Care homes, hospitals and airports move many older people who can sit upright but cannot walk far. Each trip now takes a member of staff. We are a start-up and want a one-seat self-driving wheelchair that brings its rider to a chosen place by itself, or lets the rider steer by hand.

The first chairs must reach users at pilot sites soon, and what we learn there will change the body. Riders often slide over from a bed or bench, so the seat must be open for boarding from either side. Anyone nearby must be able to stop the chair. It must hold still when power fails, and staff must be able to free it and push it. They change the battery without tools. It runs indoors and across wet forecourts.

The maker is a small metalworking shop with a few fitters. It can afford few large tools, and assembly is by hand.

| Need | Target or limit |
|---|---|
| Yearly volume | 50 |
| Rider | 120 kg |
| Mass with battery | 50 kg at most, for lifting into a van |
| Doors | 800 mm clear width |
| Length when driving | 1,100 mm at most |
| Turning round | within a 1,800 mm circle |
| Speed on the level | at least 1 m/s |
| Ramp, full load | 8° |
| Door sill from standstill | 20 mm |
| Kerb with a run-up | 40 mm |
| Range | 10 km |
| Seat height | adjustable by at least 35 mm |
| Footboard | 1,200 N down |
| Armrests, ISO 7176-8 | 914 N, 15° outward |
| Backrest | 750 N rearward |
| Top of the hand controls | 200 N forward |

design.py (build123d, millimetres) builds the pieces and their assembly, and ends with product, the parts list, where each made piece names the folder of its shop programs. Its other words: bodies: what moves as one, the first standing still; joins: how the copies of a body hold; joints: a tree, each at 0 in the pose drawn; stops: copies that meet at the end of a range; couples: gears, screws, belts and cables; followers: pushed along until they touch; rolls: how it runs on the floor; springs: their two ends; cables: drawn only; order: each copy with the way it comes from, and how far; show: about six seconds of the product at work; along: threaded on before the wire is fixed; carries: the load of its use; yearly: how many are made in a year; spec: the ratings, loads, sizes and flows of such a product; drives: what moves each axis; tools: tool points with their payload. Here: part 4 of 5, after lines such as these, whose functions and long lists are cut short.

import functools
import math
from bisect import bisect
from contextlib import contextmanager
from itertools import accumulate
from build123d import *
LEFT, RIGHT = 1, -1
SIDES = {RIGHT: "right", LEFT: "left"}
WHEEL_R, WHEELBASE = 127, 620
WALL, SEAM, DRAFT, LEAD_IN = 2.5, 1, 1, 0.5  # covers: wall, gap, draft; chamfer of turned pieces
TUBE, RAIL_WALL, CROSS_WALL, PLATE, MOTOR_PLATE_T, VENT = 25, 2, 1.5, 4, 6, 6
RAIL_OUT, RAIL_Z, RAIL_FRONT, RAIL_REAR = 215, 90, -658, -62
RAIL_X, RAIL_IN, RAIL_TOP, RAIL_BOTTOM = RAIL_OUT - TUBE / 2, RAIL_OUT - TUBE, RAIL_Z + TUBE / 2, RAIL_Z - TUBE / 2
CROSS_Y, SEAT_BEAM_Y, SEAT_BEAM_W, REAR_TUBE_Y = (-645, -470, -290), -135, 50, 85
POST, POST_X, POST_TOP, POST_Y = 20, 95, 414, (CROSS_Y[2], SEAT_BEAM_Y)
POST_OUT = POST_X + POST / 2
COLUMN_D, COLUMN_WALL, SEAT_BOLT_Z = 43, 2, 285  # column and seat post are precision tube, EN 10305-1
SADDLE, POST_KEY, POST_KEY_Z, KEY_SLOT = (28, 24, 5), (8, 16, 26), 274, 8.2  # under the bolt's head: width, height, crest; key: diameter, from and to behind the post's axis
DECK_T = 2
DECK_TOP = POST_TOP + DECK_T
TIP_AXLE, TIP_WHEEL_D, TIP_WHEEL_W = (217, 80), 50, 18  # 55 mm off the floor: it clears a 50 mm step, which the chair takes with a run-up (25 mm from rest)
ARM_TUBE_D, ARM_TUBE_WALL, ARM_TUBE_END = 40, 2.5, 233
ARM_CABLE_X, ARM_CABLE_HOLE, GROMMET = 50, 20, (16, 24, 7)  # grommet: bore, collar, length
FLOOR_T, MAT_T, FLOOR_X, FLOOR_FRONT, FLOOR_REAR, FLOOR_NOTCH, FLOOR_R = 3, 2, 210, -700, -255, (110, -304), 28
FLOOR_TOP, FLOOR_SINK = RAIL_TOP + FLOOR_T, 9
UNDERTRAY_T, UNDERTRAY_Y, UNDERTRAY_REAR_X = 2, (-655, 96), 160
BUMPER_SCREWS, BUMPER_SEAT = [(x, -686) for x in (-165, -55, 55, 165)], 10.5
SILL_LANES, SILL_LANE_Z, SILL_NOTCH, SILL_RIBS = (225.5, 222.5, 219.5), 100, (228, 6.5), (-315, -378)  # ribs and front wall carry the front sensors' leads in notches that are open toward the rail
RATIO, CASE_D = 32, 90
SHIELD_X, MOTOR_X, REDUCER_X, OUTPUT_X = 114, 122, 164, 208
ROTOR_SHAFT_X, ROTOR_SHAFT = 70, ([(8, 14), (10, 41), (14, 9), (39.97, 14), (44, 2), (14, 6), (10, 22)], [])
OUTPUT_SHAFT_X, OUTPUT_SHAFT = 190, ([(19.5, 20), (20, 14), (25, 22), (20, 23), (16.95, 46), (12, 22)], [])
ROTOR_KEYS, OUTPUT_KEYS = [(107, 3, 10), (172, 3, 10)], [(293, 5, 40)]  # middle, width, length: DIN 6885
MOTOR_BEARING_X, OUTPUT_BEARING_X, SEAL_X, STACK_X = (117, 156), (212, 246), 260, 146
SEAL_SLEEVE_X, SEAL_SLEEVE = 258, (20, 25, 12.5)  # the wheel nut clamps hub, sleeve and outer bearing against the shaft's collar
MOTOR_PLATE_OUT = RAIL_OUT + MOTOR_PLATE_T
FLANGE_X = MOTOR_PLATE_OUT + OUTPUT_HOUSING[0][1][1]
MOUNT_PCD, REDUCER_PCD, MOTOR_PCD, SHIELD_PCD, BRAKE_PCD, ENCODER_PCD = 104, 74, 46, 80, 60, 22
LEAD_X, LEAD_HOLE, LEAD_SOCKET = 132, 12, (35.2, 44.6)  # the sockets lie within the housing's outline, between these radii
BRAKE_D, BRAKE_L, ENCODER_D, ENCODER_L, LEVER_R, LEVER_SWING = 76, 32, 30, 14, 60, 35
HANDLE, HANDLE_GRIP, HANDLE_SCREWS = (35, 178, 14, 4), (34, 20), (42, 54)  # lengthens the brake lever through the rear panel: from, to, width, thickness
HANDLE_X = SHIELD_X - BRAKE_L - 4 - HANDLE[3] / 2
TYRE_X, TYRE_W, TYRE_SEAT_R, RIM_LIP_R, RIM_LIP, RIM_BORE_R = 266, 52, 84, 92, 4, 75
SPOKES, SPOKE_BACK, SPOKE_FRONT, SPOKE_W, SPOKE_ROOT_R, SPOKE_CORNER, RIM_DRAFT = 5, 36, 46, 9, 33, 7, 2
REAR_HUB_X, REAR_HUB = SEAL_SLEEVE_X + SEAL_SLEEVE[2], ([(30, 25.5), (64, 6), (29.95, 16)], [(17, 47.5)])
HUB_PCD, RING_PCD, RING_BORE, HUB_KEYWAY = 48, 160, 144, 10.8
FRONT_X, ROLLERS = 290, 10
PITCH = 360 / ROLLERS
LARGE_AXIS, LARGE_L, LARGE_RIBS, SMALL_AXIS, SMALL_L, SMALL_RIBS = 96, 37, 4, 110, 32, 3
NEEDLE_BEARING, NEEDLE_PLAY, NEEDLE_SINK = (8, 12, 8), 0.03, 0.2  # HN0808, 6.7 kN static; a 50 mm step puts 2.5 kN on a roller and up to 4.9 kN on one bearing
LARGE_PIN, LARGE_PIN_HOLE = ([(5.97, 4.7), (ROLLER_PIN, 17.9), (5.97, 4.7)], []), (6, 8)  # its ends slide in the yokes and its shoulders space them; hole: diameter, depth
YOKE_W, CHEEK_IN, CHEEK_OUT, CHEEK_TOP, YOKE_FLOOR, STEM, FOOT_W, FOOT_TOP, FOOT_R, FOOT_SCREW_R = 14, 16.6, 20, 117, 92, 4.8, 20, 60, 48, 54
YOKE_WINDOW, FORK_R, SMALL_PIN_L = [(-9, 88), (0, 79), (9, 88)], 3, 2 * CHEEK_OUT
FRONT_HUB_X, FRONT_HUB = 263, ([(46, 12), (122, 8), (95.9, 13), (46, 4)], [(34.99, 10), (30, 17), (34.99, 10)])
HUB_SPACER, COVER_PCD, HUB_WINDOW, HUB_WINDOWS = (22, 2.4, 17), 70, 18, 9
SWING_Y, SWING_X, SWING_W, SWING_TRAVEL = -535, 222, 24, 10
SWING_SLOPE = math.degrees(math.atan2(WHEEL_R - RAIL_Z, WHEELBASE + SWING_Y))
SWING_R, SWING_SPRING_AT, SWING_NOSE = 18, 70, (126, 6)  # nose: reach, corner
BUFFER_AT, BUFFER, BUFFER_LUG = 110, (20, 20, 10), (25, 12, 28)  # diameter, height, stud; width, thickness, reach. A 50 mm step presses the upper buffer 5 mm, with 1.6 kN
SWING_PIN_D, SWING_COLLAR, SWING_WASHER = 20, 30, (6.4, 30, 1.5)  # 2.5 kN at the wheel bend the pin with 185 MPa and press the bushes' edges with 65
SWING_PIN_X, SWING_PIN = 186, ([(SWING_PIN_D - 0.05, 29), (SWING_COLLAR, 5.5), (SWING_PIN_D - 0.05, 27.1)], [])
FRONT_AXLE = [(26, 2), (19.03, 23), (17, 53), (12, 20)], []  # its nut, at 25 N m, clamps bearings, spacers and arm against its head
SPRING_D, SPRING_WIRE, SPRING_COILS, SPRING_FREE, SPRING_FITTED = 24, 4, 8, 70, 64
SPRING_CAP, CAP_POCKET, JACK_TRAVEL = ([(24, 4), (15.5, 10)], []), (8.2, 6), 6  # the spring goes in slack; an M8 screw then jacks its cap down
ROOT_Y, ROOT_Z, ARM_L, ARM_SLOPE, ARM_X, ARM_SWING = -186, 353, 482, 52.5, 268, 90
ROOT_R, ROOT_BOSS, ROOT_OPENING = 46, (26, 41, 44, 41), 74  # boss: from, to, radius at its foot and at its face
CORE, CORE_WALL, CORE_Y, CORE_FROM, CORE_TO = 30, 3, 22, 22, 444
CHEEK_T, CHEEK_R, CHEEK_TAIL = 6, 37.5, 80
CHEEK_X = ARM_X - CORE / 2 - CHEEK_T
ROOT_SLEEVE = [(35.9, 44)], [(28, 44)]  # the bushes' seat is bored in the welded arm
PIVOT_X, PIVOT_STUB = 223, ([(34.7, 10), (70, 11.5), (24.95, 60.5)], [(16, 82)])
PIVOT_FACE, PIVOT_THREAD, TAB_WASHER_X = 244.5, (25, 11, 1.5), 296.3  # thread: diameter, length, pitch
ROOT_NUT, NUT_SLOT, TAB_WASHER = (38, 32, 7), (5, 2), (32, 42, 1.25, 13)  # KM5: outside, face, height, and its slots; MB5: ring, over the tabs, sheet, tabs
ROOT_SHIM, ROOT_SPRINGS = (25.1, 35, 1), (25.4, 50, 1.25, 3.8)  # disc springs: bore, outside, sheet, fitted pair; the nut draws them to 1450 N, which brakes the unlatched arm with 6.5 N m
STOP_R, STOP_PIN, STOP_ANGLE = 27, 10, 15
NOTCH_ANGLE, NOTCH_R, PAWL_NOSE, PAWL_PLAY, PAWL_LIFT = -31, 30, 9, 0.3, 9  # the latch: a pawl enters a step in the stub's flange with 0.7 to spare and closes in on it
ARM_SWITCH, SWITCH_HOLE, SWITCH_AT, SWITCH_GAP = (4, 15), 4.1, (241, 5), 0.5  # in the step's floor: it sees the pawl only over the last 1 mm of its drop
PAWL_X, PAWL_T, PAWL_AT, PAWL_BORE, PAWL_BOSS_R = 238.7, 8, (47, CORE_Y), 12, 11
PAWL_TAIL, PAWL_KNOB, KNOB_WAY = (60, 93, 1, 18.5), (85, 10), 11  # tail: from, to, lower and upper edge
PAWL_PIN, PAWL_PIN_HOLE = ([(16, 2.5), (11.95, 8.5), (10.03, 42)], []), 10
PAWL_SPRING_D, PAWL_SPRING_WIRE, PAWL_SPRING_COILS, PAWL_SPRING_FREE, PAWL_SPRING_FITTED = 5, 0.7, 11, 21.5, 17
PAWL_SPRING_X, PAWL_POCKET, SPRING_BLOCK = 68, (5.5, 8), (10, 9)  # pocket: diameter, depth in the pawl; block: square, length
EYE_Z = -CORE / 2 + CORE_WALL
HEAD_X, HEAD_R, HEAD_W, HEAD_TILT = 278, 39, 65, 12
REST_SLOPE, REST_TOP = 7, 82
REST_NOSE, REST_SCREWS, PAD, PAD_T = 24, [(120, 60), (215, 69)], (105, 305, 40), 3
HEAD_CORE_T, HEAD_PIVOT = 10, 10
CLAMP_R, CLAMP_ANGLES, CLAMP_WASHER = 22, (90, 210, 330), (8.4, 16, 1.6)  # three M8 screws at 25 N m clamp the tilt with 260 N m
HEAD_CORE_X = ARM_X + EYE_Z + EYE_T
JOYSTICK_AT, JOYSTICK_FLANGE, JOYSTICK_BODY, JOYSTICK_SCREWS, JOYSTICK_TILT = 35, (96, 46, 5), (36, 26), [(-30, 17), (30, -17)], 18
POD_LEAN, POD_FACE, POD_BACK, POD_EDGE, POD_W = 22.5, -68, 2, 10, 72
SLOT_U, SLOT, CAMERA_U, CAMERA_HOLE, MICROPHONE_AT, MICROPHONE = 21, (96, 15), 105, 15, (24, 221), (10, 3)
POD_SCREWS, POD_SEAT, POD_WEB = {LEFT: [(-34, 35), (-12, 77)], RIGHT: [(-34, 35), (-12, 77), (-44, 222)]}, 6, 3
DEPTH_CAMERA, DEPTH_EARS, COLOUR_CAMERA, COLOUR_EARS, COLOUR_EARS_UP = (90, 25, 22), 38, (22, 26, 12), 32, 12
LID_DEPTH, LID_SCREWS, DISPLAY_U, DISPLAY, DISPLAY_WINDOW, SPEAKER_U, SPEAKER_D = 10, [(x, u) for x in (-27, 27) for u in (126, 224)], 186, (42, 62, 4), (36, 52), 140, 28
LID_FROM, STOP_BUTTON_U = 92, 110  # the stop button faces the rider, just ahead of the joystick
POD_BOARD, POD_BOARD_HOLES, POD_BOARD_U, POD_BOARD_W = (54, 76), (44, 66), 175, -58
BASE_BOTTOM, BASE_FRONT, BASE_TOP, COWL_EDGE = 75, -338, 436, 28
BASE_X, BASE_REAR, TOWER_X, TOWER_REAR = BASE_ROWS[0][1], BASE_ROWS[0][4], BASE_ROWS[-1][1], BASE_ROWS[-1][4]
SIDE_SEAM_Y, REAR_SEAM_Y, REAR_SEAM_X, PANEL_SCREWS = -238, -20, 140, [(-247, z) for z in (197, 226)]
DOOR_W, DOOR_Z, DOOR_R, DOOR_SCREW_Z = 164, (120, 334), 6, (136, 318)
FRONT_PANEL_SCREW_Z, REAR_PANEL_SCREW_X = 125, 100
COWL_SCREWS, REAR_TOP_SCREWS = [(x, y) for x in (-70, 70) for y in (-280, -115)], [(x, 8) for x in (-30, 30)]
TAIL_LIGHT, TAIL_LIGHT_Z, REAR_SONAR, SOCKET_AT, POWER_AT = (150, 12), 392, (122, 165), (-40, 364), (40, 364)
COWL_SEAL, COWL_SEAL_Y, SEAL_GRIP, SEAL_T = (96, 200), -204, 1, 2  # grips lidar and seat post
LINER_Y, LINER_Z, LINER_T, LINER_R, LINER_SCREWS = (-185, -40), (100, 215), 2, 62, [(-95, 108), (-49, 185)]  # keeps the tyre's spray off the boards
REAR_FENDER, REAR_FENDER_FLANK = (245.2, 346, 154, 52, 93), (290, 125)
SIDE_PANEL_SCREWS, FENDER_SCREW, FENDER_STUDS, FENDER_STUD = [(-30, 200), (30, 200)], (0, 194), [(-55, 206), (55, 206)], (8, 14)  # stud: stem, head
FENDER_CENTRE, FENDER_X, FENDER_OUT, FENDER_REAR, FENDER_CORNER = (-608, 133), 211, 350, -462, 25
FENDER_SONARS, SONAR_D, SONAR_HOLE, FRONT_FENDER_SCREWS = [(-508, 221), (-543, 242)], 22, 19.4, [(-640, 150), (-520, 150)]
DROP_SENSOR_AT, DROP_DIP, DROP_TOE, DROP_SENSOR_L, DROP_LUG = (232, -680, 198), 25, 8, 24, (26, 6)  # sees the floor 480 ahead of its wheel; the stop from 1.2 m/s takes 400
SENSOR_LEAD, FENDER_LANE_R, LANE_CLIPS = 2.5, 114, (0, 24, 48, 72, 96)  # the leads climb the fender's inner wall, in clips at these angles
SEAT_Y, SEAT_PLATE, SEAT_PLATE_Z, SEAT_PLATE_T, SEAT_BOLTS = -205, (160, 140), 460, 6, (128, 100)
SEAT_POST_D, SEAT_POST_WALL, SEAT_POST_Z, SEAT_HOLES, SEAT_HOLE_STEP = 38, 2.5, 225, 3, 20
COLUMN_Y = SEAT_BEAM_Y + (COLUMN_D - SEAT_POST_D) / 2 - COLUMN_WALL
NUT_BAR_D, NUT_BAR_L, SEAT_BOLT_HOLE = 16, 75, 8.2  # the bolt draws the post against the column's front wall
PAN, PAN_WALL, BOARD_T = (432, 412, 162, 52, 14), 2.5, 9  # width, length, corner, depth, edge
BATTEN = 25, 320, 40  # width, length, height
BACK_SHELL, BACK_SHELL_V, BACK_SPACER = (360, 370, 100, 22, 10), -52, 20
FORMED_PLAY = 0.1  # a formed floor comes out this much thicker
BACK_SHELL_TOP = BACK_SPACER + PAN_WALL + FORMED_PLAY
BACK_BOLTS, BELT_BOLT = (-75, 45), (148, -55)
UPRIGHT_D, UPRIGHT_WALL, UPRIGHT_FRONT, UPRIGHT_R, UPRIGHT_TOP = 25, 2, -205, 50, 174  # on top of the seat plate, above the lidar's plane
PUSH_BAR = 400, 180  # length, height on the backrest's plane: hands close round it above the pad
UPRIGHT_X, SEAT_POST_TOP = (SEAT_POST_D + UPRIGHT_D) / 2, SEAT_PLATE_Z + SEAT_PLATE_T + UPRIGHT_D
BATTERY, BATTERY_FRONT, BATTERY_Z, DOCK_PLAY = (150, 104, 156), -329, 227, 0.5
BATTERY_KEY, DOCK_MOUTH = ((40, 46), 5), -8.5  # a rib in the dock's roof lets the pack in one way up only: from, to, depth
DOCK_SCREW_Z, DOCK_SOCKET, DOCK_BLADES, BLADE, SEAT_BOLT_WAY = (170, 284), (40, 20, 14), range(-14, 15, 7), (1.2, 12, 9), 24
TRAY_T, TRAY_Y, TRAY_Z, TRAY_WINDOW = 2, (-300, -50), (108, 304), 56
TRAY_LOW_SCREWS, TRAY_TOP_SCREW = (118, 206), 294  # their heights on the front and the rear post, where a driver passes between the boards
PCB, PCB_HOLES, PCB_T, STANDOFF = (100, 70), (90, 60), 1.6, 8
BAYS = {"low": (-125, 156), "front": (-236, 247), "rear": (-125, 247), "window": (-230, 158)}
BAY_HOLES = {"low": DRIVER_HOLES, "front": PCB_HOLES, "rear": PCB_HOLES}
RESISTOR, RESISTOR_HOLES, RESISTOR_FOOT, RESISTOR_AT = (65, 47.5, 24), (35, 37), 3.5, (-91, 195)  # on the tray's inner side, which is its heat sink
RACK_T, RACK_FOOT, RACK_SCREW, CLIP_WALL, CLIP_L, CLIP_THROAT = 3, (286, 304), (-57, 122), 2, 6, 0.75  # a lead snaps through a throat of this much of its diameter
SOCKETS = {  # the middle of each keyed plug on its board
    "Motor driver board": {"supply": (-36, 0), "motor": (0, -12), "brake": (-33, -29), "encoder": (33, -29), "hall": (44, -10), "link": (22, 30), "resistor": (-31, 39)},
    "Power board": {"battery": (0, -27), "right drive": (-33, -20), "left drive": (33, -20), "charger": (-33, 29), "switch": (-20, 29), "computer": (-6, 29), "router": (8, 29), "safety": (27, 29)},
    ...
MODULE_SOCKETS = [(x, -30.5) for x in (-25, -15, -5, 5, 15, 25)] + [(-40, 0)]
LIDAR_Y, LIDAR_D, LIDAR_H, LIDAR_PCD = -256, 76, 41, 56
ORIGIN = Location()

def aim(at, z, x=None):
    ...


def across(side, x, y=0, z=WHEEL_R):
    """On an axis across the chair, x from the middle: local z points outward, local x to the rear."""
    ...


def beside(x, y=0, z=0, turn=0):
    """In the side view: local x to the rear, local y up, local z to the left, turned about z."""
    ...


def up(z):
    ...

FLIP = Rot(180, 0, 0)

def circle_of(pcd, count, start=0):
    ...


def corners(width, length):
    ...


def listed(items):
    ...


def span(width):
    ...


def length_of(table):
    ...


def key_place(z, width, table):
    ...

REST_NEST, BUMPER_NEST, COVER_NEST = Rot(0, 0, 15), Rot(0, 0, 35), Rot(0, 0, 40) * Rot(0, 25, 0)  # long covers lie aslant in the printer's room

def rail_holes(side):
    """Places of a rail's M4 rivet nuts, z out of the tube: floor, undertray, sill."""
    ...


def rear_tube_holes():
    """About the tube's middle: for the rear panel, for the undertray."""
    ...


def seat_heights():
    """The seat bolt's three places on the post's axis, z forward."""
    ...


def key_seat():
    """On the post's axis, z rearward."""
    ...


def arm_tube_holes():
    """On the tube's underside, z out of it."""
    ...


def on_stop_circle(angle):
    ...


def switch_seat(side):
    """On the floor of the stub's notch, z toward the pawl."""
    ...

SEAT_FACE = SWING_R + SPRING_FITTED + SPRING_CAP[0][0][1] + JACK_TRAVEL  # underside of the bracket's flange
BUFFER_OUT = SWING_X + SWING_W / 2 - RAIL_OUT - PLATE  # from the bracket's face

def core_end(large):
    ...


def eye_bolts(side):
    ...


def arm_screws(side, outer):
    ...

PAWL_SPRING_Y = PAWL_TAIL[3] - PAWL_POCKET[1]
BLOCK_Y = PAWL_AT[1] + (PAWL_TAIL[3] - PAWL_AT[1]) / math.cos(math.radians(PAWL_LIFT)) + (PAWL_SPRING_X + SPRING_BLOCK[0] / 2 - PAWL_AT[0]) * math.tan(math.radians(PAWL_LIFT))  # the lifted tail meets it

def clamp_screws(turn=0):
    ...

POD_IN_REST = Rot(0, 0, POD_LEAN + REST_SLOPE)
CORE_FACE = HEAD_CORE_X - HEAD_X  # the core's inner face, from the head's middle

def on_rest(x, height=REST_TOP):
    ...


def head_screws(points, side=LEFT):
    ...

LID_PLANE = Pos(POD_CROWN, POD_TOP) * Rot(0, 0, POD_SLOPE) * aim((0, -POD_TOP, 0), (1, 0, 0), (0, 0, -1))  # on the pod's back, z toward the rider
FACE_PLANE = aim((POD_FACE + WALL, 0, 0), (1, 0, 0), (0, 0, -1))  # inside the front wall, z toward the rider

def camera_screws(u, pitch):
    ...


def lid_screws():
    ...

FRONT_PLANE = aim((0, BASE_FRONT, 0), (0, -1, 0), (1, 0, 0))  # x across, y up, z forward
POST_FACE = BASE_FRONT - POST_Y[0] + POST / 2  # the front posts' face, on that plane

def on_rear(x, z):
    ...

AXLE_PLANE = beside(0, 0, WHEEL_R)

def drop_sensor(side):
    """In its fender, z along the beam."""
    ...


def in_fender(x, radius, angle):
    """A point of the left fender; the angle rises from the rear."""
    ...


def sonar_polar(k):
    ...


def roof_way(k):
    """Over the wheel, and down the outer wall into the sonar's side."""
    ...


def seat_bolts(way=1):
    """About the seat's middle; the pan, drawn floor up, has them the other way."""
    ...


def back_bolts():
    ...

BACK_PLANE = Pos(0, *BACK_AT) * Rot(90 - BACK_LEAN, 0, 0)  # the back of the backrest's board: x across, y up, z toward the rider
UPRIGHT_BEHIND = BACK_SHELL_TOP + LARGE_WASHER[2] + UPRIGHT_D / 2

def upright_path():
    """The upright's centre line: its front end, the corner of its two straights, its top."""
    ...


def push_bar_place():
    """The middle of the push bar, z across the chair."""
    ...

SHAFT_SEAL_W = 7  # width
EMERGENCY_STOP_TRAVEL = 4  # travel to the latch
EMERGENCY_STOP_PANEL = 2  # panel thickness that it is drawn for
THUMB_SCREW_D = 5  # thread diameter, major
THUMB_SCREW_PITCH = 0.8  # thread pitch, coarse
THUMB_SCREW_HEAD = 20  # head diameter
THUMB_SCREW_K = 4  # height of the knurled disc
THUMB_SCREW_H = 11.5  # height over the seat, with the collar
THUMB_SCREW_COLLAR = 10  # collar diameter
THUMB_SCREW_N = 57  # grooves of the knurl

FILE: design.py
def make_thumb_screw(length):
    top = (Align.CENTER, Align.CENTER, Align.MAX)
    with BuildPart() as screw:
        with Locations((0, 0, THUMB_SCREW_H)):
            Cylinder(THUMB_SCREW_HEAD / 2, THUMB_SCREW_K, align=top)
        chamfer(screw.edges(), THUMB_SCREW_K * 0.12)
        with Locations((0, 0, THUMB_SCREW_H - THUMB_SCREW_K / 2)), PolarLocations(THUMB_SCREW_HEAD / 2, THUMB_SCREW_N):
            Box(0.6, 0.6, THUMB_SCREW_K, rotation=(0, 0, 45), mode=Mode.SUBTRACT)  # straight knurl
        with Locations((0, 0, THUMB_SCREW_H - THUMB_SCREW_K / 2)):
            Cylinder(THUMB_SCREW_COLLAR / 2, THUMB_SCREW_H - THUMB_SCREW_K / 2, align=top)
        Cylinder(THUMB_SCREW_D / 2, length, align=top)
        chamfer(screw.faces().sort_by(Axis.Z)[0].edges(), THUMB_SCREW_PITCH * 0.6)
    return screw.part


# ======== Where each copy sits, what it moves with, and the order of assembly ========
PLACES, BODIES, JOINS, JOINTS, STEPS = {}, {"frame": []}, [], [], [[]]
STOPS, COUPLES, DRIVES, FOLLOWERS, SPRINGS, WHEELS, CABLES = [], [], [], [], [], [], []
UP, DOWN, FORWARD, REARWARD = (0, 0, 1), (0, 0, -1), (0, -1, 0), (0, 1, 0)
REAR_TUBE = Pos(0, REAR_TUBE_Y, RAIL_Z)


def xyz(v):
    return [round(c, 4) for c in (v.position if isinstance(v, Location) else v)]


def axis_of(place, k=1):
    return xyz(Plane(place).z_dir * k)


def fit(piece, place, on="frame"):
    PLACES.setdefault(piece, []).append(place)
    name = f"{piece}-{len(PLACES[piece])}"
    BODIES.setdefault(on, []).append(name)
    return name


def step(names, way=None, travel=40, **more):
    STEPS[-1].append({"put": names, **({"from": xyz(way), "travel": travel} if way else {}), **more})


def join(names, others, how):
    """Keys, bearing rings, bushes and clinch standoffs are drawn at their nominal sizes, and their own tolerances make the press."""
    JOINS.extend([a, b, how] for a in listed(names) for b in listed(others))


def put(piece, places, way=None, travel=40, on="frame", to=(), how=None, **more):
    """Fits copies of a piece in one step, and joins them to others."""
    names = [fit(piece, p, on) for p in listed(places)]
    step(names, way, travel, **more)
    if how:
        join(names, to, how)
    return names if isinstance(places, list) else names[0]


def screws(piece, places, travel=40, on="frame"):
    """Screws, nuts and washers come along their own axes; those that are parallel share a step. Every metal thread without a lock nut has thread locker."""
    ways = {}
    for place in listed(places):
        ways.setdefault(tuple(axis_of(place)), []).append(place)
    return [name for way, row in ways.items() for name in put(piece, row, way, travel, on)]


def rivet_nuts(places, host, on="frame"):
    join(screws("Rivet nut", places, 15, on), host, "crimp")


@contextmanager
def group(name, way=None, travel=40, **more):
    STEPS.append([])
    yield
    steps = STEPS.pop()
    for key in ("from", "travel"):
        steps[0].pop(key, None)
    STEPS[-1].append({"group": name, "steps": steps})
    step([f"@{name}"], way, travel, **more)


def joint(name, on, place, kind="hinge", way=1, **more):
    JOINTS.append({"name": name, "type": kind, "on": on, "moves": name, "at": xyz(place), "axis": axis_of(place, way), **more})
    return name


def bearing(size, place, way, travel, inner, outer):
    """inner and outer: the body of that ring, and the copy that it is fixed on or in, if that is there yet and the ring doesn't float.
    A ring that turns is pressed; an outer ring that stands still is a sliding fit, set with retaining compound."""
    rings = fit(f"Bearing {size} inner ring", place, inner[0]), fit(f"Bearing {size} outer ring", place, outer[0])
    step(list(rings), way, travel)
    for ring, (on, seat) in zip(rings, (inner, outer)):
        if seat:
            join(ring, seat, "glue" if on == "frame" else "press")
    return rings


def on_side(side, piece):
    return f"{SIDES[side].capitalize()} {piece}"


def arm_plane(side):
    return beside(side * ARM_X, ROOT_Y, ROOT_Z, 180 - ARM_SLOPE)


def outward(side, plane):
    """The same place with z pointing away from the chair's middle."""
    return plane if side == LEFT else plane * FLIP


def on_stub(side, x=PIVOT_X):
    return outward(side, arm_plane(side) * Rot(0, 0, NOTCH_ANGLE)) * up(x - ARM_X)


def plate_on(side, x, thick, y=0, z=0, turn=0):
    """For a flat piece that serves both sides; its inner face lies x from the middle."""
    return beside(x if side == LEFT else -x - thick, y, z, turn)


def swing_plane(side, x):
    return beside(side * x, SWING_Y, RAIL_Z, -SWING_SLOPE)


def buffer_seats(side):
    """The buffers' feet, z toward the swing arm and x outward: the lower one meets it at rest, the upper one at the end of its travel."""
    middle = swing_plane(side, SWING_X + SWING_W / 2)
    return [middle * Rot(0, 0, -turn) * aim((-BUFFER_AT, way * (SWING_R + BUFFER[1]), 0), (0, -way, 0), (0, 0, side)) for turn, way in ((0, -1), (SWING_TRAVEL, 1))]


def weld_frame():
    """MIG welded in a jig, then powder coated; the rivet nuts follow the coat."""
    rails = {RIGHT: put("Right rail", Pos(-RAIL_X, 0, RAIL_Z))}
    cross = put("Cross tube", [Pos(0, y, RAIL_Z) for y in CROSS_Y], UP, to=[rails[RIGHT]], how="weld")
    beam = put("Seat beam", Pos(0, SEAT_BEAM_Y, RAIL_Z), UP, to=[rails[RIGHT]], how="weld")
    rails[LEFT] = put("Left rail", Pos(RAIL_X, 0, RAIL_Z), UP, to=cross + [beam], how="weld")
    plates = [put("Motor plate", plate_on(s, RAIL_OUT, MOTOR_PLATE_T), (s, 0, 0), to=[rails[s]], how="weld") for s in SIDES]
    tail = put("Rear tube", REAR_TUBE, DOWN, 60, to=plates, how="weld")
    front = put("Front post", [Pos(s * POST_X, POST_Y[0]) for s in SIDES], UP, to=[cross[2]], how="weld")
    rear = put("Rear post", [Pos(s * POST_X, POST_Y[1]) for s in SIDES], UP, to=[beam], how="weld")
    column = put("Seat column", Pos(0, COLUMN_Y), UP, to=[beam], how="weld")
    put("Bolt saddle", Pos(0, COLUMN_Y, SEAT_BOLT_Z), FORWARD, to=[column], how="weld")
    put("Post key", Pos(0, SEAT_BEAM_Y) * key_seat(), REARWARD, 20, to=[column], how="weld")
    brackets = [put("Arm bracket", plate_on(s, POST_OUT, PLATE), (s, 0, 0), to=[a, b], how="weld") for s, a, b in zip(SIDES, front, rear)]
    tube = put("Arm tube", beside(0, ROOT_Y, ROOT_Z), (1, 0, 0), 360, to=brackets, how="weld")
    for s, bracket in zip(SIDES, brackets):
        put("Arm collar", across(s, POST_OUT + PLATE, ROOT_Y, ROOT_Z), (s, 0, 0), 140, to=[bracket], how="weld")
        put(on_side(s, "pivot stub"), on_stub(s), (s, 0, 0), to=[tube], how="weld")
        swing = put(on_side(s, "swing bracket"), swing_plane(s, RAIL_OUT), (s, 0, 0), to=[rails[s]], how="weld")
        put("Swing pin", across(s, SWING_PIN_X, SWING_Y, RAIL_Z), (s, 0, 0), to=[rails[s], swing], how="weld")
        put("Buffer lug", [seat * Pos(-BUFFER_OUT, 0) for seat in buffer_seats(s)], (s, 0, 0), to=[swing], how="weld")
    deck = put("Deck", up(POST_TOP), UP, to=front + rear + [column], how="weld")
    put("Post guide", Pos(0, SEAT_BEAM_Y, DECK_TOP), UP, to=[deck, column], how="weld")  # located by a mandrel that lies on the column's front wall
    for s in SIDES:
        rivet_nuts([p for row in rail_holes(s) for p in row], rails[s])
    rivet_nuts([REAR_TUBE * p for row in rear_tube_holes() for p in row], tail)
    rivet_nuts([Pos(*at, DECK_TOP) for at in COWL_SCREWS + REAR_TOP_SCREWS], deck)
    put("Grommet", [beside(0, ROOT_Y, ROOT_Z) * p for p in arm_tube_holes()], DOWN, 20, to=[tube], how="snap")


def on_motor(side, way, radius, x=LEAD_X):
    return aim((side * x, 0, WHEEL_R), way) * up(radius)


def on_wheel(side, x):
    """On the rear axle, turned so that a window of the rim stands at the top, before the fender's screw."""
    return across(side, x) * Rot(0, 0, 180 if side == LEFT else 0)


def fit_drive(side):
    """Motor, brake, encoder, reducer and output bearings, built on the bench and pushed through the motor plate."""
    name, out, back = SIDES[side], (side, 0, 0), (-side, 0, 0)
    wheel, rotor, lever = f"{name} rear wheel", f"{name} rotor", f"{name} brake lever"
    at = lambda x: across(side, x)
    inboard = lambda x: at(x) * FLIP

    def key(row, table, start, on, shaft):
        middle, width, length = row
        place = (on_wheel(side, start) if on == wheel else at(start)) * key_place(middle - start, width, table)
        put(f"Key {width}x{width}x{length}", place, axis_of(place), 15, on, [shaft], "press")

    with group(f"{name} drive", out, 180):
        housing = put("Output housing", at(OUTPUT_X))
        with group(f"{name} output shaft", back, 140):
            shaft = put("Output shaft", on_wheel(side, OUTPUT_SHAFT_X), on=wheel)
            bearing("6004", at(OUTPUT_BEARING_X[0]), back, 40, (wheel, shaft), ("frame", None))
            bearing("6004", at(OUTPUT_BEARING_X[1]), out, 100, (wheel, shaft), ("frame", housing))
        put("Output wave washer", inboard(OUTPUT_BEARING_X[0]), back)
        put("Seal sleeve", at(SEAL_SLEEVE_X), out, 90, wheel, [shaft], "press")
        put("Shaft seal", inboard(SEAL_X + SHAFT_SEAL_W), out, 90, to=[housing], how="press")
        reducer = [fit(f"Reducer {part}", at(REDUCER_X), on) for part, on in (("case", "frame"), ("carrier", wheel), ("sun", rotor))]
        step(reducer, back)
        screws("Cap screw M5x30", [at(FLANGE_X) * p for p in circle_of(REDUCER_PCD, 4)], 50)
        motor = put("Motor housing", at(MOTOR_X) * Rot(0, 0, 0 if side == LEFT else 90), back)
        screws("Cap screw M4x16", [inboard(MOTOR_BEARING_X[1]) * p for p in circle_of(MOTOR_PCD, 4, 45)], 60)
        stator = [fit(piece, inboard(STACK_X)) for piece in ("Stator", "Windings", "Hall board")]
        step(stator, back, 50)
        join(stator[0], motor, "glue")
        for piece, way in (("Motor socket", FORWARD), ("Hall socket", UP)):
            put(piece, on_motor(side, way, LEAD_SOCKET[1]), way, 15, to=[motor], how="glue")
        with group(f"{name} rotor shaft", back, 80):
            spindle = put("Rotor shaft", at(ROTOR_SHAFT_X), on=rotor)
            magnets = put("Rotor", inboard(STACK_X), back, 90, rotor, [spindle], "glue")
            bearing("6000", at(MOTOR_BEARING_X[0]), back, 70, (rotor, spindle), ("frame", None))
            bearing("6000", at(MOTOR_BEARING_X[1]), out, 40, (rotor, spindle), ("frame", motor))
            for row in ROTOR_KEYS:
                key(row, ROTOR_SHAFT, ROTOR_SHAFT_X, rotor, spindle)
        join(reducer[2], spindle, "glue")  # retaining compound
        put("Rotor wave washer", inboard(MOTOR_BEARING_X[0]), back, 70)
        put("End shield", at(SHIELD_X), back, 70)
        screws("Cap screw M4x16", [inboard(SHIELD_X) * p for p in circle_of(SHIELD_PCD, 4, 45)], 60)
        brake = [fit(f"Brake {part}", inboard(SHIELD_X), on) for part, on in (("body", "frame"), ("disc", rotor), ("lever", lever))]
        step(brake, back, 60)
        screws("Cap screw M4x40", [inboard(SHIELD_X - BRAKE_L) * p for p in circle_of(BRAKE_PCD, 3, 60)], 60)
        encoder = [fit(f"Encoder {part}", inboard(SHIELD_X - BRAKE_L), on) for part, on in (("body", "frame"), ("magnet", rotor))]
        step(encoder, back)
        join(encoder[1], spindle, "glue")
        screws("Cap screw M3x20", [inboard(SHIELD_X - BRAKE_L - ENCODER_L) * p for p in circle_of(ENCODER_PCD, 2, 90)], 30)
        key(OUTPUT_KEYS[0], OUTPUT_SHAFT, OUTPUT_SHAFT_X, wheel, shaft)
    screws("Cap screw M6x14", [at(FLANGE_X) * p for p in circle_of(MOUNT_PCD, 4, 45)], 120)
    handle = inboard(HANDLE_X + HANDLE[3] / 2)
    put("Release handle", handle, back, 20, lever)
    screws("Button screw M4x8", [handle * Pos(x, 0, HANDLE[3]) for x in HANDLE_SCREWS], 30, lever)
    put("Arch liner", plate_on(side, MOTOR_PLATE_OUT, LINER_T), out)
    screws("Button screw M4x8", [across(side, MOTOR_PLATE_OUT + LINER_T, *spot) for spot in LINER_SCREWS])
    axle = beside(side * FRONT_X, 0, WHEEL_R)
    joint(wheel, "frame", axle)
    joint(rotor, "frame", beside(side * STACK_X, 0, WHEEL_R))
    joint(lever, "frame", beside(side * (SHIELD_X - BRAKE_L), 0, WHEEL_R), range=[0, LEVER_SWING], holds_by=[brake[2], brake[0]])
    COUPLES.append({"follows": rotor, "drive": wheel, "ratio": RATIO, "between": [reducer[2], reducer[1]], "unit": True})
    DRIVES.append({"joint": wheel, "by": [stator[0], magnets], "rated": 22, "peak": 50, "speed": 540, "brake": True})  # 0.75 N m x 32 x 0.92; 1.2 m/s
    tip = across(side, RAIL_OUT - 1.8, *TIP_AXLE) * FLIP
    step([fit("Anti-tip sleeve", tip), fit("Anti-tip wheel", tip, f"{name} anti-tip wheel")], back)
    screws("Cap screw M8x40", tip * up(TIP_WHEEL_W + 1.8), 60)
    screws("Lock nut M8", across(side, MOTOR_PLATE_OUT, *TIP_AXLE))
    joint(f"{name} anti-tip wheel", "frame", tip * up(TIP_WHEEL_W / 2))


def fit_rear_wheel(side):
    wheel, out, back, at = f"{SIDES[side]} rear wheel", (side, 0, 0), (-side, 0, 0), on_wheel(side, TYRE_X)
    with group(wheel, out, 100):
        rim = put("Rim", at, on=wheel)
        put("Rear hub", on_wheel(side, REAR_HUB_X), back, 60, wheel)
        screws("Button screw M6x16", [at * up(SPOKE_FRONT) * p for p in circle_of(HUB_PCD, SPOKES, 54)], on=wheel)
        WHEELS.append([wheel, put("Tyre", at, back, 70, wheel, [rim], "press")])
        put("Rim ring", at, back, on=wheel)
        screws("Button screw M4x12", [at * p * FLIP for p in circle_of(RING_PCD, SPOKES, 18)], on=wheel)
    end = REAR_HUB_X + length_of(REAR_HUB)
    screws("Washer M12", across(side, end), on=wheel)
    screws("Lock nut M12", across(side, end + 2.5), on=wheel)


def fit_roller(name, wheel, place, large, way, travel):
    """A roller with its tread, two needle bearings and two thrust washers; a large one brings its pin. Gives the tread."""
    size, ends = "Large" if large else "Small", (place, place * FLIP)
    with group(name, way, travel):
        core = put(f"{size} roller core", place, on=name)
        tyre = put(f"{size} roller tread", place, axis_of(place), 45, name, [core], "overmould")  # on the knurled and primed core
        for end in ends:
            put("Needle bearing", end * up(core_end(large) - NEEDLE_SINK - NEEDLE_BEARING[2]), axis_of(end), 20, name, [core], "press")
        if large:
            put("Large roller pin", place * up(-length_of(LARGE_PIN) / 2), axis_of(place), 40, wheel)
        for end in ends:
            put("Roller washer", end * up(core_end(large)), axis_of(end), 20, wheel)
    joint(name, wheel, place)
    return tyre

def fit_front_wheel(side):
    """Yokes and rollers are slid together into two half rings; these close on the hub's spigot, which sets their size, and are screwed to it. Unscrewed, the ring comes apart by hand."""
    swing, wheel, out, back = f"{SIDES[side]} swing arm", f"{SIDES[side]} front wheel", (side, 0, 0), (-side, 0, 0)
    middle, at = across(side, FRONT_X, -WHEELBASE), lambda x: across(side, x, -WHEELBASE)
    station = lambda k: middle * Rot(0, 0, k * PITCH)
    roller = lambda k, r: station(k) * aim((0, r, 0), (-1, 0, 0), (0, 1, 0))
    joint(wheel, swing, beside(side * FRONT_X, -WHEELBASE, WHEEL_R))
    treads = []
    put("Hub spacer", at(SWING_X + SWING_W), out, 80, swing)
    with group(wheel, out, 70):
        with group(f"{wheel} hub"):
            hub = put("Front hub", at(FRONT_HUB_X), on=wheel)
            bearing("6003", at(FRONT_HUB_X), back, 30, (swing, None), (wheel, hub))
            put("Hub spacer", at(FRONT_HUB_X + 10), out, 40, swing)
            bearing("6003", at(FRONT_HUB_X + 10 + HUB_SPACER[2]), out, 30, (swing, None), (wheel, hub))
        with group(f"{wheel} ring", out, 60):
            for first in (0, ROLLERS // 2):
                with group(f"{wheel} half ring {first + 1}", axis_of(roller(0, LARGE_AXIS), -1), 60):
                    for k in range(first, first + ROLLERS // 2):
                        with group(f"{wheel} yoke {k + 1}", axis_of(roller(k, LARGE_AXIS)), 30):
                            yoke = put("Yoke", station(k + 0.5), on=wheel)
                            small = roller(k + 0.5, SMALL_AXIS)
                            treads.append(fit_roller(f"{SIDES[side]} roller {2 * k + 1}", wheel, small, False, xyz(Plane(small).x_dir), 30))
                            put("Small roller pin", small * up(-SMALL_PIN_L / 2), axis_of(small), 50, wheel, [yoke], "press")
                        large = roller(k + 1, LARGE_AXIS)
                        treads.append(fit_roller(f"{SIDES[side]} roller {2 * k + 2}", wheel, large, True, axis_of(large), 30))
        screws("Cap screw M5x20", [middle * up(YOKE_W / 2) * p for p in circle_of(2 * FOOT_SCREW_R, ROLLERS)], on=wheel)
    end = FRONT_HUB_X + length_of(FRONT_HUB)
    screws("Small washer M12", at(end), on=swing)
    screws("Lock nut M12", at(end + 2), on=swing)
    put("Wheel cover", middle, out, 60, wheel, [hub], "snap")
    WHEELS.append([wheel, *treads])


def fit_swing_arm(side):
    swing, out, back = f"{SIDES[side]} swing arm", (side, 0, 0), (-side, 0, 0)
    middle = swing_plane(side, SWING_X + SWING_W / 2)
    face = outward(side, middle)
    foot = middle * aim((-SWING_SPRING_AT, SWING_R, 0), (0, 1, 0))
    head, rising = foot * up(SPRING_FITTED), axis_of(foot)
    buffers = screws("Buffer", buffer_seats(side), 15)
    with group(swing, out, 60):
        arm = put("Swing arm", middle, on=swing)
        for end in (face, face * FLIP):
            put("Swing bush", end * up(SWING_W / 2), axis_of(end), 20, swing, [arm], "press")
        put("Front axle", across(side, SWING_X - FRONT_AXLE[0][0][1], -WHEELBASE), back, 110, swing, [arm], "press")
        screws("Spring guide", foot, 20, swing)
        spring = put("Front spring", foot, rising, 20)
        put("Spring cap", head * up(SPRING_CAP[0][0][1]) * FLIP, rising, 20)
    end = SWING_PIN_X + length_of(SWING_PIN)
    screws("Swing washer", across(side, end, SWING_Y, RAIL_Z))
    screws("Button screw M6x12", across(side, end + SWING_WASHER[2], SWING_Y, RAIL_Z))
    screws("Cap screw M8x16", foot * up(SEAT_FACE + PLATE - SWING_R))
    SPRINGS.append({"copy": spring, "from": ["frame", xyz(head)], "to": [swing, xyz(foot)]})
    joint(swing, "frame", middle, way=-1, range=[0, SWING_TRAVEL])
    STOPS.extend({"joint": swing, "at": at, "between": [arm, buffer]} for at, buffer in zip((0, SWING_TRAVEL), buffers))


def head_plane(side):
    hub = (arm_plane(side) * Pos(ARM_L, 0)).position
    return beside(side * HEAD_X, hub.Y, hub.Z, -REST_SLOPE)


def fit_pod(side, head):
    pod = head_plane(side) * POD_IN_REST
    face, lid = pod * FACE_PLANE, pod * LID_PLANE
    with group(f"{SIDES[side]} pod", axis_of(face, -1), 90):
        put("Pod" if side == RIGHT else "Grip", pod, on=head)
        put("Depth camera", face * Pos(0, SLOT_U), on=head, path=[axis_of(face, 2.2), [1.5 * side, 0, 0], axis_of(face, 100)])
        ears = camera_screws(SLOT_U, DEPTH_EARS)
        if side == RIGHT:
            put("Colour camera", face * Pos(0, CAMERA_U), on=head, path=[axis_of(face, 14), xyz(Plane(face).y_dir * 60), axis_of(face, 70)])
            ears += camera_screws(CAMERA_U + COLOUR_EARS_UP, COLOUR_EARS)
        screws("Tapping screw 2.9x9.5", [pod * p * up(12) for p in ears], 80, head)
        if side == RIGHT:
            board = face * Pos(0, POD_BOARD_U, POD_BOARD_W - POD_FACE - WALL)
            put("Armrest board", board, axis_of(face), 70, head)
            screws("Tapping screw 2.9x9.5", [board * up(PCB_T) * p for p in corners(*POD_BOARD_HOLES)], 70, head)
    screws("Button screw M4x16", [pod * p * up(POD_SEAT) for p in head_screws(POD_SCREWS[side], side)], on=head)
    if side == RIGHT:
        with group("pod lid", axis_of(lid), 60):
            cover = put("Pod lid", pod, on=head)
            put("Display", lid * Pos(0, DISPLAY_U, -WALL), axis_of(lid, -1), 30, head, [cover], "glue")
            put("Speaker", lid * Pos(0, SPEAKER_U, -WALL), axis_of(lid, -1), 30, head, [cover], "glue")
            place = lid * Pos(0, STOP_BUTTON_U)
            button = [fit("Stop button head", place, "stop button"), fit("Stop button body", place, head)]
            step(button, axis_of(place))
            put("Stop button nut", place * up(EMERGENCY_STOP_PANEL - WALL), axis_of(place, -1), on=head)
            put("Stop button contacts", place, axis_of(place, -1), on=head)
            joint("stop button", head, place, "slide", -1, range=[0, EMERGENCY_STOP_TRAVEL], holds_by=button)
        screws("Tapping screw 2.9x9.5", [pod * p * up(1.8 - LID_DEPTH) for p in lid_screws()], 30, head)


def fit_arm(side):
    arm, head, latch, out, back = f"{SIDES[side]} arm", f"{SIDES[side]} head", f"{SIDES[side]} latch", (side, 0, 0), (-side, 0, 0)
    plane, rest = arm_plane(side), head_plane(side)
    root, hub = outward(side, plane), outward(side, plane * Pos(ARM_L, 0))
    at = lambda place, x: place * up(x - ARM_X)
    flat = lambda place, x, thick: place * up(side * x - place.position.X - (thick if side == RIGHT else 0))
    stub, switch = on_side(side, "pivot stub-1"), on_stub(side) * switch_seat(side) * up(-SWITCH_GAP)
    stop = put("Arm stop pin", at(root, ARM_TUBE_END - 0.3) * on_stop_circle(side * STOP_ANGLE), out, to=[stub], how="press")
    put("Arm switch", switch, axis_of(switch), 25, to=[stub], how="glue")
    with group(arm, out, 90):
        core = put(on_side(side, "arm core"), plane, on=arm)  # TIG welded; the weldment is then sent out and heat treated back to T6
        cheeks = [put(piece, flat(plane, x, CHEEK_T), way, on=arm, to=[core], how="weld")
                  for piece, x, way in (("Inner cheek", CHEEK_X, back), ("Outer cheek", ARM_X + CORE / 2, out))]
        sleeve = put("Root sleeve", root * up(-length_of(ROOT_SLEEVE) / 2), out, 60, arm, cheeks, "weld")
        seat = put("Spring block", plane * aim((PAWL_SPRING_X, BLOCK_Y, side * (CHEEK_X - ARM_X)), (0, 0, -side), (-side, 0, 0)), back, 20, arm, cheeks[:1], "weld")
        eye = put(on_side(side, "arm eye"), plane * Pos(ARM_L, 0, side * EYE_Z), xyz(Plane(plane).x_dir), 90, arm, [core], "glue")  # structural epoxy
        screws("Button screw M6x12", [plane * p for p in eye_bolts(side)], on=arm)
        rivet_nuts([plane * p for outer in (False, True) for p in arm_screws(side, outer)], core, arm)
        for end in (root, root * FLIP):
            put("Root bush", end * up(length_of(ROOT_SLEEVE) / 2), axis_of(end), 30, arm, [sleeve], "press")
        foot = plane * aim((PAWL_SPRING_X, PAWL_SPRING_Y, side * (PAWL_X + PAWL_T / 2 - ARM_X)), (0, 1, 0))
        spring = put("Pawl spring", foot, axis_of(foot, -1), 30, arm)
        pawl = put("Pawl", flat(plane, PAWL_X, PAWL_T), axis_of(foot, -1), 20, latch)
        pivot = outward(side, plane * Pos(*PAWL_AT))
        put("Pawl pin", at(pivot, ARM_X + CORE / 2 + CHEEK_T - length_of(PAWL_PIN)), back, 60, arm, cheeks, "press")
        put("Head pivot pin", at(hub, ARM_X + EYE_Z), out, 40, arm, [eye], "press")
        beam = put("Pod core" if side == RIGHT else "Head core", flat(rest, HEAD_CORE_X, HEAD_CORE_T), out, on=head)
        clamps = [outward(side, rest * p) * up(CORE_FACE + HEAD_CORE_T) for p in clamp_screws()]  # a key reaches them under the hub's cap
        screws("Washer M8", clamps, on=arm)
        bolts = screws("Cap screw M8x25", [p * up(CLAMP_WASHER[2]) for p in clamps], on=arm)
        with group(f"{SIDES[side]} armrest", xyz(Plane(rest).x_dir), 380):
            shell = put(on_side(side, "armrest"), rest * REST_NEST.inverse(), on=head)
            top = axis_of(rest * on_rest(0))
            put("Arm pad", rest * on_rest((PAD[0] + PAD[1]) / 2, REST_TOP + 0.3), top, 20, head, [shell], "glue")
        screws("Button screw M4x10", [rest * p * up(3) for p in head_screws(REST_SCREWS, side)], on=head)
        if side == RIGHT:
            stick = rest * on_rest(JOYSTICK_AT, REST_TOP + 0.3)
            unit = [fit("Joystick base", stick, head), fit("Joystick stick", stick, "joystick")]
            step(unit, top)
            screws("Tapping screw 2.9x9.5", [stick * Pos(*spot, 2.5) for spot in JOYSTICK_SCREWS], 60, head)
            tilt = [-JOYSTICK_TILT, JOYSTICK_TILT]
            joint("joystick", head, stick * up(-4), "ball", range={"tilt": tilt, "lean": tilt, "turn": [-1, 1]}, holds_by=unit[::-1])  # a sprung gimbal that doesn't turn
        covers = {}
        for outer, way in ((False, back), (True, out)):
            covers[outer] = put(on_side(side, "outer arm cover" if outer else "inner arm cover"), plane * COVER_NEST.inverse(), way, 60, arm)
            screws("Button screw M4x16", [plane * p * up(3) for p in arm_screws(side, outer)], on=arm)
        screws("Latch knob", at(outward(side, plane * Pos(*PAWL_KNOB)), PAWL_X) * FLIP, on=latch)
        fit_pod(side, head)
        for end in (outward(side, rest), outward(side, rest) * FLIP):
            put("Hub cap", end * up(HEAD_W / 2), axis_of(end), 20, head, [shell], "snap")
    put("Root shim", at(root, TAB_WASHER_X - ROOT_SPRINGS[3] - ROOT_SHIM[2]), out)
    put("Root springs", at(root, TAB_WASHER_X - ROOT_SPRINGS[3]), out)
    put("Tab washer", on_stub(side, TAB_WASHER_X), out)  # keyed to the pin, it keeps the arm's friction from the nut
    screws("Root nut", on_stub(side, TAB_WASHER_X + TAB_WASHER[2]))
    put("Hub cap", root * up(ROOT_BOSS[1]), out, 20, arm, [covers[True]], "snap")
    joint(arm, "frame", plane, way=-1, range=[0, ARM_SWING], after={latch: PAWL_LIFT}, holds_by=[pawl, stub])
    joint(latch, arm, plane * Pos(*PAWL_AT, foot.position.X - side * ARM_X), range=[0, PAWL_LIFT])
    joint(head, arm, rest, range=[0, HEAD_TILT], holds_by=[eye, beam])
    SPRINGS.append({"copy": spring, "from": [arm, xyz(foot * up(PAWL_SPRING_FITTED))], "to": [latch, xyz(foot)]})
    STOPS.extend({"joint": arm, "at": at, "between": [cheeks[0], stop]} for at in (0, ARM_SWING))
    STOPS.extend({"joint": latch, "at": at, "between": [pawl, other]} for at, other in ((0, stub), (PAWL_LIFT, seat)))
    STOPS.extend({"joint": head, "at": at, "between": [beam, bolts[0]]} for at in (0, HEAD_TILT))


BOARDS = {RIGHT: {"low": "Motor driver board", "rear": "Power board", "front": "Safety controller board"},
          LEFT: {"low": "Motor driver board", "rear": "Router", "front": "Navigation computer"}}


def bay(side, name, height=STANDOFF):
    """On a tray's bay, z outward and y up."""
    return aim((side * (POST_OUT + height), *BAYS[name]), (side, 0, 0), (0, side, 0))


def resistor_seat(side):
    return aim((side * POST_OUT, *RESISTOR_AT), (-side, 0, 0), REARWARD)


def fit_electronics():
    for side in SIDES:
        out = (side, 0, 0)
        with group(f"{SIDES[side]} tray", path=[[30 * side, 0, 0], [0, -145, 0], [130 * side, 0, 0]]):
            tray = put("Tray", plate_on(side, POST_OUT, TRAY_T))
            put("Standoff", [bay(side, name, 0) * p for name in BOARDS[side] for p in corners(*BAY_HOLES[name])], (-side, 0, 0), 20, to=[tray], how="press")
            put("Tray grommet", bay(side, "window", TRAY_T / 2), out, 15, to=[tray], how="snap")
            put("Braking resistor", resistor_seat(side), (-side, 0, 0), 30)  # on heat-sink paste
            screws("Tapping screw 4.2x9.5", [resistor_seat(side) * p * up(RESISTOR_FOOT) for p in corners(*RESISTOR_HOLES)])
            for name, piece in BOARDS[side].items():
                put(piece, bay(side, name), out)
            screws("Pan screw M3x6", [bay(side, name, STANDOFF + PCB_T) * p for name in BOARDS[side] for p in corners(*BAY_HOLES[name])])
            put(on_side(side, "lead rack"), ORIGIN, out)
            screws("Tapping screw 4.2x9.5", across(side, POST_OUT + TRAY_T + RACK_T, *RACK_SCREW), 80)
        screws("Tapping screw 4.2x9.5", [across(side, POST_OUT + TRAY_T, *at) for at in zip(POST_Y, TRAY_LOW_SCREWS)])
        screws("Tapping screw 4.2x13", [across(side, POST_OUT + TRAY_T + RACK_T, y, TRAY_TOP_SCREW) for y in POST_Y])
    lidar = Pos(0, LIDAR_Y, DECK_TOP)
    put("Lidar", lidar, UP)
    screws("Pan screw M3x6", [lidar * up(-DECK_T) * p * FLIP for p in circle_of(LIDAR_PCD, 3, 90)], 20)


def panel_part(piece, place, wall=WALL):
    put(piece, place, axis_of(place))
    screws("Panel nut", place * up(-wall) * FLIP)


def fit_tower_covers():
    with group("cowl", UP, 120):
        cowl = put("Cowl", ORIGIN)
        put("Cowl seal", up(BASE_TOP - WALL - SEAL_T), DOWN, 100, to=[cowl], how="glue")
        for s in SIDES:
            put("Seam strip", plate_on(s, TOWER_X - WALL - SEAL_T, SEAL_T), DOWN, 60, to=[cowl], how="glue")
    with group("rear panel", REARWARD, 200):
        panel = put("Rear panel", ORIGIN)
        put("Sonar", [on_rear(s * REAR_SONAR[0], REAR_SONAR[1]) for s in SIDES], REARWARD, to=[panel], how="glue")
        put("Tail light", on_rear(0, TAIL_LIGHT_Z), REARWARD, to=[panel], how="glue")
        panel_part("Charge socket", on_rear(*SOCKET_AT))
        panel_part("Power switch", on_rear(*POWER_AT))
    screws("Button screw M4x16", [Pos(*at, DECK_TOP + 3) for at in COWL_SCREWS + REAR_TOP_SCREWS] + [REAR_TUBE * p * up(3) for p in rear_tube_holes()[0]])


def fit_seat():
    seat, floor = Pos(0, SEAT_Y), SEAT_PLATE_Z + SEAT_PLATE_T + FORMED_PLAY
    bolts, board = [seat * p for p in seat_bolts()], floor + PAN_WALL + BATTEN[2]
    behind, front = axis_of(BACK_PLANE, -1), axis_of(BACK_PLANE)
    shell, (upright_bolts, belt_bolts) = BACK_PLANE * Rot(0, 180, 0), back_bolts()
    with group("seat", UP, 220):
        post = put("Seat post", Pos(0, SEAT_BEAM_Y))
        put("Nut bar", Pos(0, SEAT_BEAM_Y - SEAT_POST_D / 2 + SEAT_POST_WALL + NUT_BAR_D / 2), DOWN, 90, to=[post], how="weld")
        plate = put("Seat plate", Pos(0, SEAT_BEAM_Y, SEAT_PLATE_Z), UP, to=[post], how="weld")
        cap = put("Post cap", Pos(0, SEAT_BEAM_Y, SEAT_POST_TOP), UP, to=[post], how="weld")
        for s in SIDES:
            upright = put("Upright", Pos(s * UPRIGHT_X, 0), (s, 0, 0), 70, to=[plate, post, cap], how="weld")
            put("Crush sleeve", [BACK_PLANE * Pos(s * UPRIGHT_X, v, -UPRIGHT_BEHIND) for v in BACK_BOLTS], behind, to=[upright], how="weld")
        bar = put("Push bar", push_bar_place(), Plane(BACK_PLANE).y_dir, 60, to=["Upright-1", "Upright-2"], how="weld")
        ends = [(f"Upright-{k}", Pos(s * UPRIGHT_X, 0) * aim(upright_path()[0], FORWARD)) for k, s in enumerate(SIDES, 1)]
        ends += [(bar, push_bar_place() * way * up(PUSH_BAR[0] / 2)) for way in (ORIGIN, FLIP)]
        for tube, place in ends:
            put("Tube plug", place, axis_of(place), 20, to=[tube], how="press")
        put("Seat pan", seat * up(floor + PAN[3]) * FLIP, UP, 60)
        put("Batten", [seat * Pos(x, 0, floor + PAN_WALL) for x in span(SEAT_BOLTS[0])], UP, 70)
        with group("cushion", UP, 60):
            wood = put("Seat board", seat * up(board))
            put("Tee nut M8", [p * up(board + BOARD_T) for p in bolts], UP, to=[wood], how="press")
            foam = put("Cushion", seat * up(board + BOARD_T), UP, to=[wood], how="glue")
            put("Cushion cover", seat * up(board + BOARD_T), UP, 90, to=[foam], how="glue")  # both cloths are also sewn and stapled under their boards
        screws("Button screw M8x60", [p * up(SEAT_PLATE_Z) * FLIP for p in bolts], 70)
        put("Large washer M6", [shell * p * up(BACK_SHELL_TOP) for p in upright_bolts], front)
        with group("backrest", front, 30):
            wood = put("Back board", BACK_PLANE)
            put("Tee nut M6", [BACK_PLANE * p * up(BOARD_T) for p in upright_bolts + belt_bolts], front, to=[wood], how="press")
            foam = put("Back pad", BACK_PLANE * up(BOARD_T), front, to=[wood], how="glue")
            put("Back cover", BACK_PLANE * up(BOARD_T), front, 70, to=[foam], how="glue")
            put("Back spacer", [shell * p for p in upright_bolts + belt_bolts], behind)
            put("Back shell", shell * Pos(0, BACK_SHELL_V, BACK_SPACER + PAN_WALL - BACK_SHELL[3]), behind)
            for piece, p in zip(("Belt reel", "Belt buckle"), belt_bolts):
                put(piece, shell * p * up(BACK_SHELL_TOP), behind)
                screws("Button screw M6x40", shell * p * up(BACK_SHELL_TOP + 8), 60)
        screws("Button screw M6x60", [shell * p * up(UPRIGHT_BEHIND + UPRIGHT_D / 2) for p in upright_bolts], 70)
    screws("Cap screw M8x25", Pos(0, COLUMN_Y) * seat_heights()[0] * up(COLUMN_D / 2 + SADDLE[2]), 60)


def fit_battery():
    back = FRONT_PLANE * Pos(0, BATTERY_Z, BASE_FRONT - BATTERY_FRONT - BATTERY[1])
    with group("battery dock", FORWARD, 130):
        dock = put("Battery dock", FRONT_PLANE)
        put("Insert M5", [FRONT_PLANE * Pos(0, z, DOCK_MOUTH) for z in DOOR_SCREW_Z], FORWARD, to=[dock], how="press")
        put("Dock socket", back, REARWARD)
        screws("Tapping screw 2.9x9.5", [back * Pos(x, 0, -11) * FLIP for x in span(DOCK_SOCKET[0] + 14)])
    screws("Tapping screw 4.2x13", [FRONT_PLANE * Pos(s * POST_X, z, POST_FACE + 4) for s in SIDES for z in DOCK_SCREW_Z], 60)
    put("Battery", back, FORWARD, 130)


def fit_footboard():
    put("Undertray", up(RAIL_BOTTOM - UNDERTRAY_T), DOWN)
    screws("Button screw M4x16", [p * up(UNDERTRAY_T) for p in [p for s in SIDES for p in rail_holes(s)[1]] + [REAR_TUBE * p for p in rear_tube_holes()[1]]])
    with group("floor plate", UP, 30):
        plate = put("Floor plate", up(RAIL_TOP))
        rivet_nuts([Pos(*at, FLOOR_TOP) for at in BUMPER_SCREWS], plate)
    screws("Countersunk screw M4x16", [p * up(FLOOR_T) for s in SIDES for p in rail_holes(s)[0]])
    put("Mat", up(FLOOR_TOP), UP, 20, to=[plate], how="glue")
    put("Bumper", BUMPER_NEST.inverse(), DOWN, 50)
    screws("Button screw M4x10", [Pos(*at, RAIL_TOP - BUMPER_SEAT) * FLIP for at in BUMPER_SCREWS])


def fit_side_covers(side):
    """They go on with the arm in place: with the rear wheel off, they open the way to the boards and the drive."""
    out = (side, 0, 0)
    put(on_side(side, "side panel"), ORIGIN, path=[[30 * side, 0, 0], [0, 0, -24], [54 * side, 0, 0], [0, 0, -26], [170 * side, 0, 0]])
    screws("Button screw M4x10", [across(side, MOTOR_PLATE_OUT + 3, *at) for at in SIDE_PANEL_SCREWS], 60)
    put(on_side(side, "sill"), ORIGIN, out, 40)
    screws("Button screw M4x16", [p * up(3) for p in rail_holes(side)[2]], 60)
    put(on_side(side, "front panel"), ORIGIN, path=[[12 * side, 0, 0], [0, -110, 0], [320 * side, 0, 0]])
    screws("Tapping screw 4.2x13", [*(across(side, BASE_X, *at) for at in PANEL_SCREWS), FRONT_PLANE * Pos(side * POST_X, FRONT_PANEL_SCREW_Z, POST_FACE + 3)], 60)


def fit_rear_fender(side):
    """It drops over the fitted wheel onto its studs; its screw goes in between two spokes."""
    put(on_side(side, "rear fender"), AXLE_PLANE, path=[[0, 0, 70], [150 * side, 0, 0]])
    screws("Button screw M4x35", across(side, REAR_FENDER[0] + WALL, *FENDER_SCREW), 120)


def fit_front_fender(side):
    with group(f"{SIDES[side]} front fender", UP, 200):
        fender = put(on_side(side, "front fender"), beside(0))
        put("Sonar", [across(side, FENDER_OUT, *at) for at in FENDER_SONARS], (side, 0, 0), to=[fender], how="glue")
        panel_part("Drop sensor", drop_sensor(side), DROP_LUG[1])
    screws("Button screw M4x8", [across(side, FENDER_X, *at) * FLIP for at in FRONT_FENDER_SCREWS])


weld_frame()
for each in SIDES:
    fit_drive(each)
    fit_swing_arm(each)
    fit_front_wheel(each)
fit_electronics()
fit_footboard()
fit_tower_covers()
fit_seat()
fit_battery()
for each in SIDES:
    fit_arm(each)
    fit_side_covers(each)
    fit_rear_wheel(each)
    fit_rear_fender(each)
    fit_front_fender(each)
put("Battery door", FRONT_PLANE, FORWARD)
screws("Thumb screw", [FRONT_PLANE * Pos(0, z) for z in DOOR_SCREW_Z])

# ======== Cables ========
X, Y, Z = range(3)
THIN, ARM_LANES, ARM_LANE_Z, CAP_LANE_Z, SWITCH_LANE = 3, (5, 0, -5), 19.5, 40, 1


def cable(d, corners, finish="black rubber"):
    """Through corners of (body, point), each rounded to a little over three diameters."""
    ways = [(b[1] - a[1]).normalized() for a, b in zip(corners, corners[1:])]
    through = [(*corners[0], ways[0])]
    for (on, at), before, after in zip(corners[1:], ways, ways[1:]):
        if (turn := before.get_angle(after)) > 0.5:
            reach = 3.1 * d * math.tan(math.radians(turn / 2))
            through += [(on, at - before * reach, before), (on, at + after * reach, after)]
    through.append((*corners[-1], ways[-1]))
    CABLES.append({"d": d, "finish": finish, "through": [[on, xyz(at), xyz(way)] for on, at, way in through]})


def run(d, start, end, *moves, finish="black rubber"):
    """From a socket along the frame's axes; a move is an axis and where it ends, an axis alone, to the far end's place, or a point.
    The far end is a socket too, or the corners of the rest of the way."""
    rest = end if isinstance(end, list) else [("frame", end.position)]
    at, corners = list(start.position), [("frame", start.position)]
    for move in moves:
        if isinstance(move, Vector):
            at = list(move)
        else:
            axis, to = move if isinstance(move, tuple) else (move, list(rest[0][1])[move])
            at[axis] = to
        corners.append(("frame", Vector(at)))
    cable(d, corners + rest, finish)


def socket(board, name, side=RIGHT):
    x, y = SOCKETS[board][name] if board in SOCKETS else MODULE_SOCKETS[name]
    place = next(place for place, piece in BOARDS[side].items() if piece == board)
    return bay(side, place, STANDOFF + (PCB_T if board in SOCKETS else 4)) * Pos(x, y)


def points(on, plane, rows, side=LEFT):
    return [(on, (plane * Pos(x, y, side * z)).position) for x, y, z in rows]


def into_arm_tube(lane, x):
    """Up through the arm tube's hole at x and along it, in line with a place farther out."""
    return [("frame", Vector(x, lane.Y, z)) for z in (ROOT_Z - ARM_TUBE_D / 2, lane.Z)]

def arm_way(side, lane, entry, rest):
    """Through the hollow pin, where it twists as the arm swings, under the cap, beside the core, and between the head's clamp screws."""
    y, arm = ARM_LANES[lane], f"{SIDES[side]} arm"
    rows = [(-3, y, CAP_LANE_Z), (18, y, CAP_LANE_Z), (52, y + 12, 24.5), (86, y + CORE_Y - 2, 24), (130, y + CORE_Y, ARM_LANE_Z), (CORE_TO, y + CORE_Y, ARM_LANE_Z)]
    way = points(arm, arm_plane(side), rows, side)
    return into_arm_tube(way[0][1], entry) + way + points(f"{SIDES[side]} head", head_plane(side) * POD_IN_REST, rest, side)


def switch_way(side):
    """Along the stub's bore and up the switch's hole."""
    switch = on_stub(side) * switch_seat(side)
    way = [("frame", (switch * up(z)).position) for z in (SWITCH_LANE - NOTCH_R, -SWITCH_GAP - ARM_SWITCH[1])]
    return into_arm_tube(way[0][1], side * ARM_CABLE_X) + way


def in_sill(side, lane, turn, rest):
    """Along the sill, and up the front fender's inner wall as far as turn."""
    x = SILL_LANES[lane]
    climb = [in_fender(x, FENDER_LANE_R, angle) for angle in (*range(0, round(turn) - 4, 8), turn)]
    way = [Vector(x, SIDE_SEAM_Y - 60, SILL_LANE_Z), Vector(x, climb[0].Y, SILL_LANE_Z), *climb, *rest]
    return [("frame", Vector(side * p.X, p.Y, p.Z)) for p in way]


def sonar_way(side, k):
    return in_sill(side, k, sonar_polar(k)[1], roof_way(k))


def drop_way(side):
    return in_sill(side, 2, LANE_CLIPS[-1] + 8, [(drop_sensor(LEFT) * up(-DROP_SENSOR_L - z)).position for z in (22, 0)])
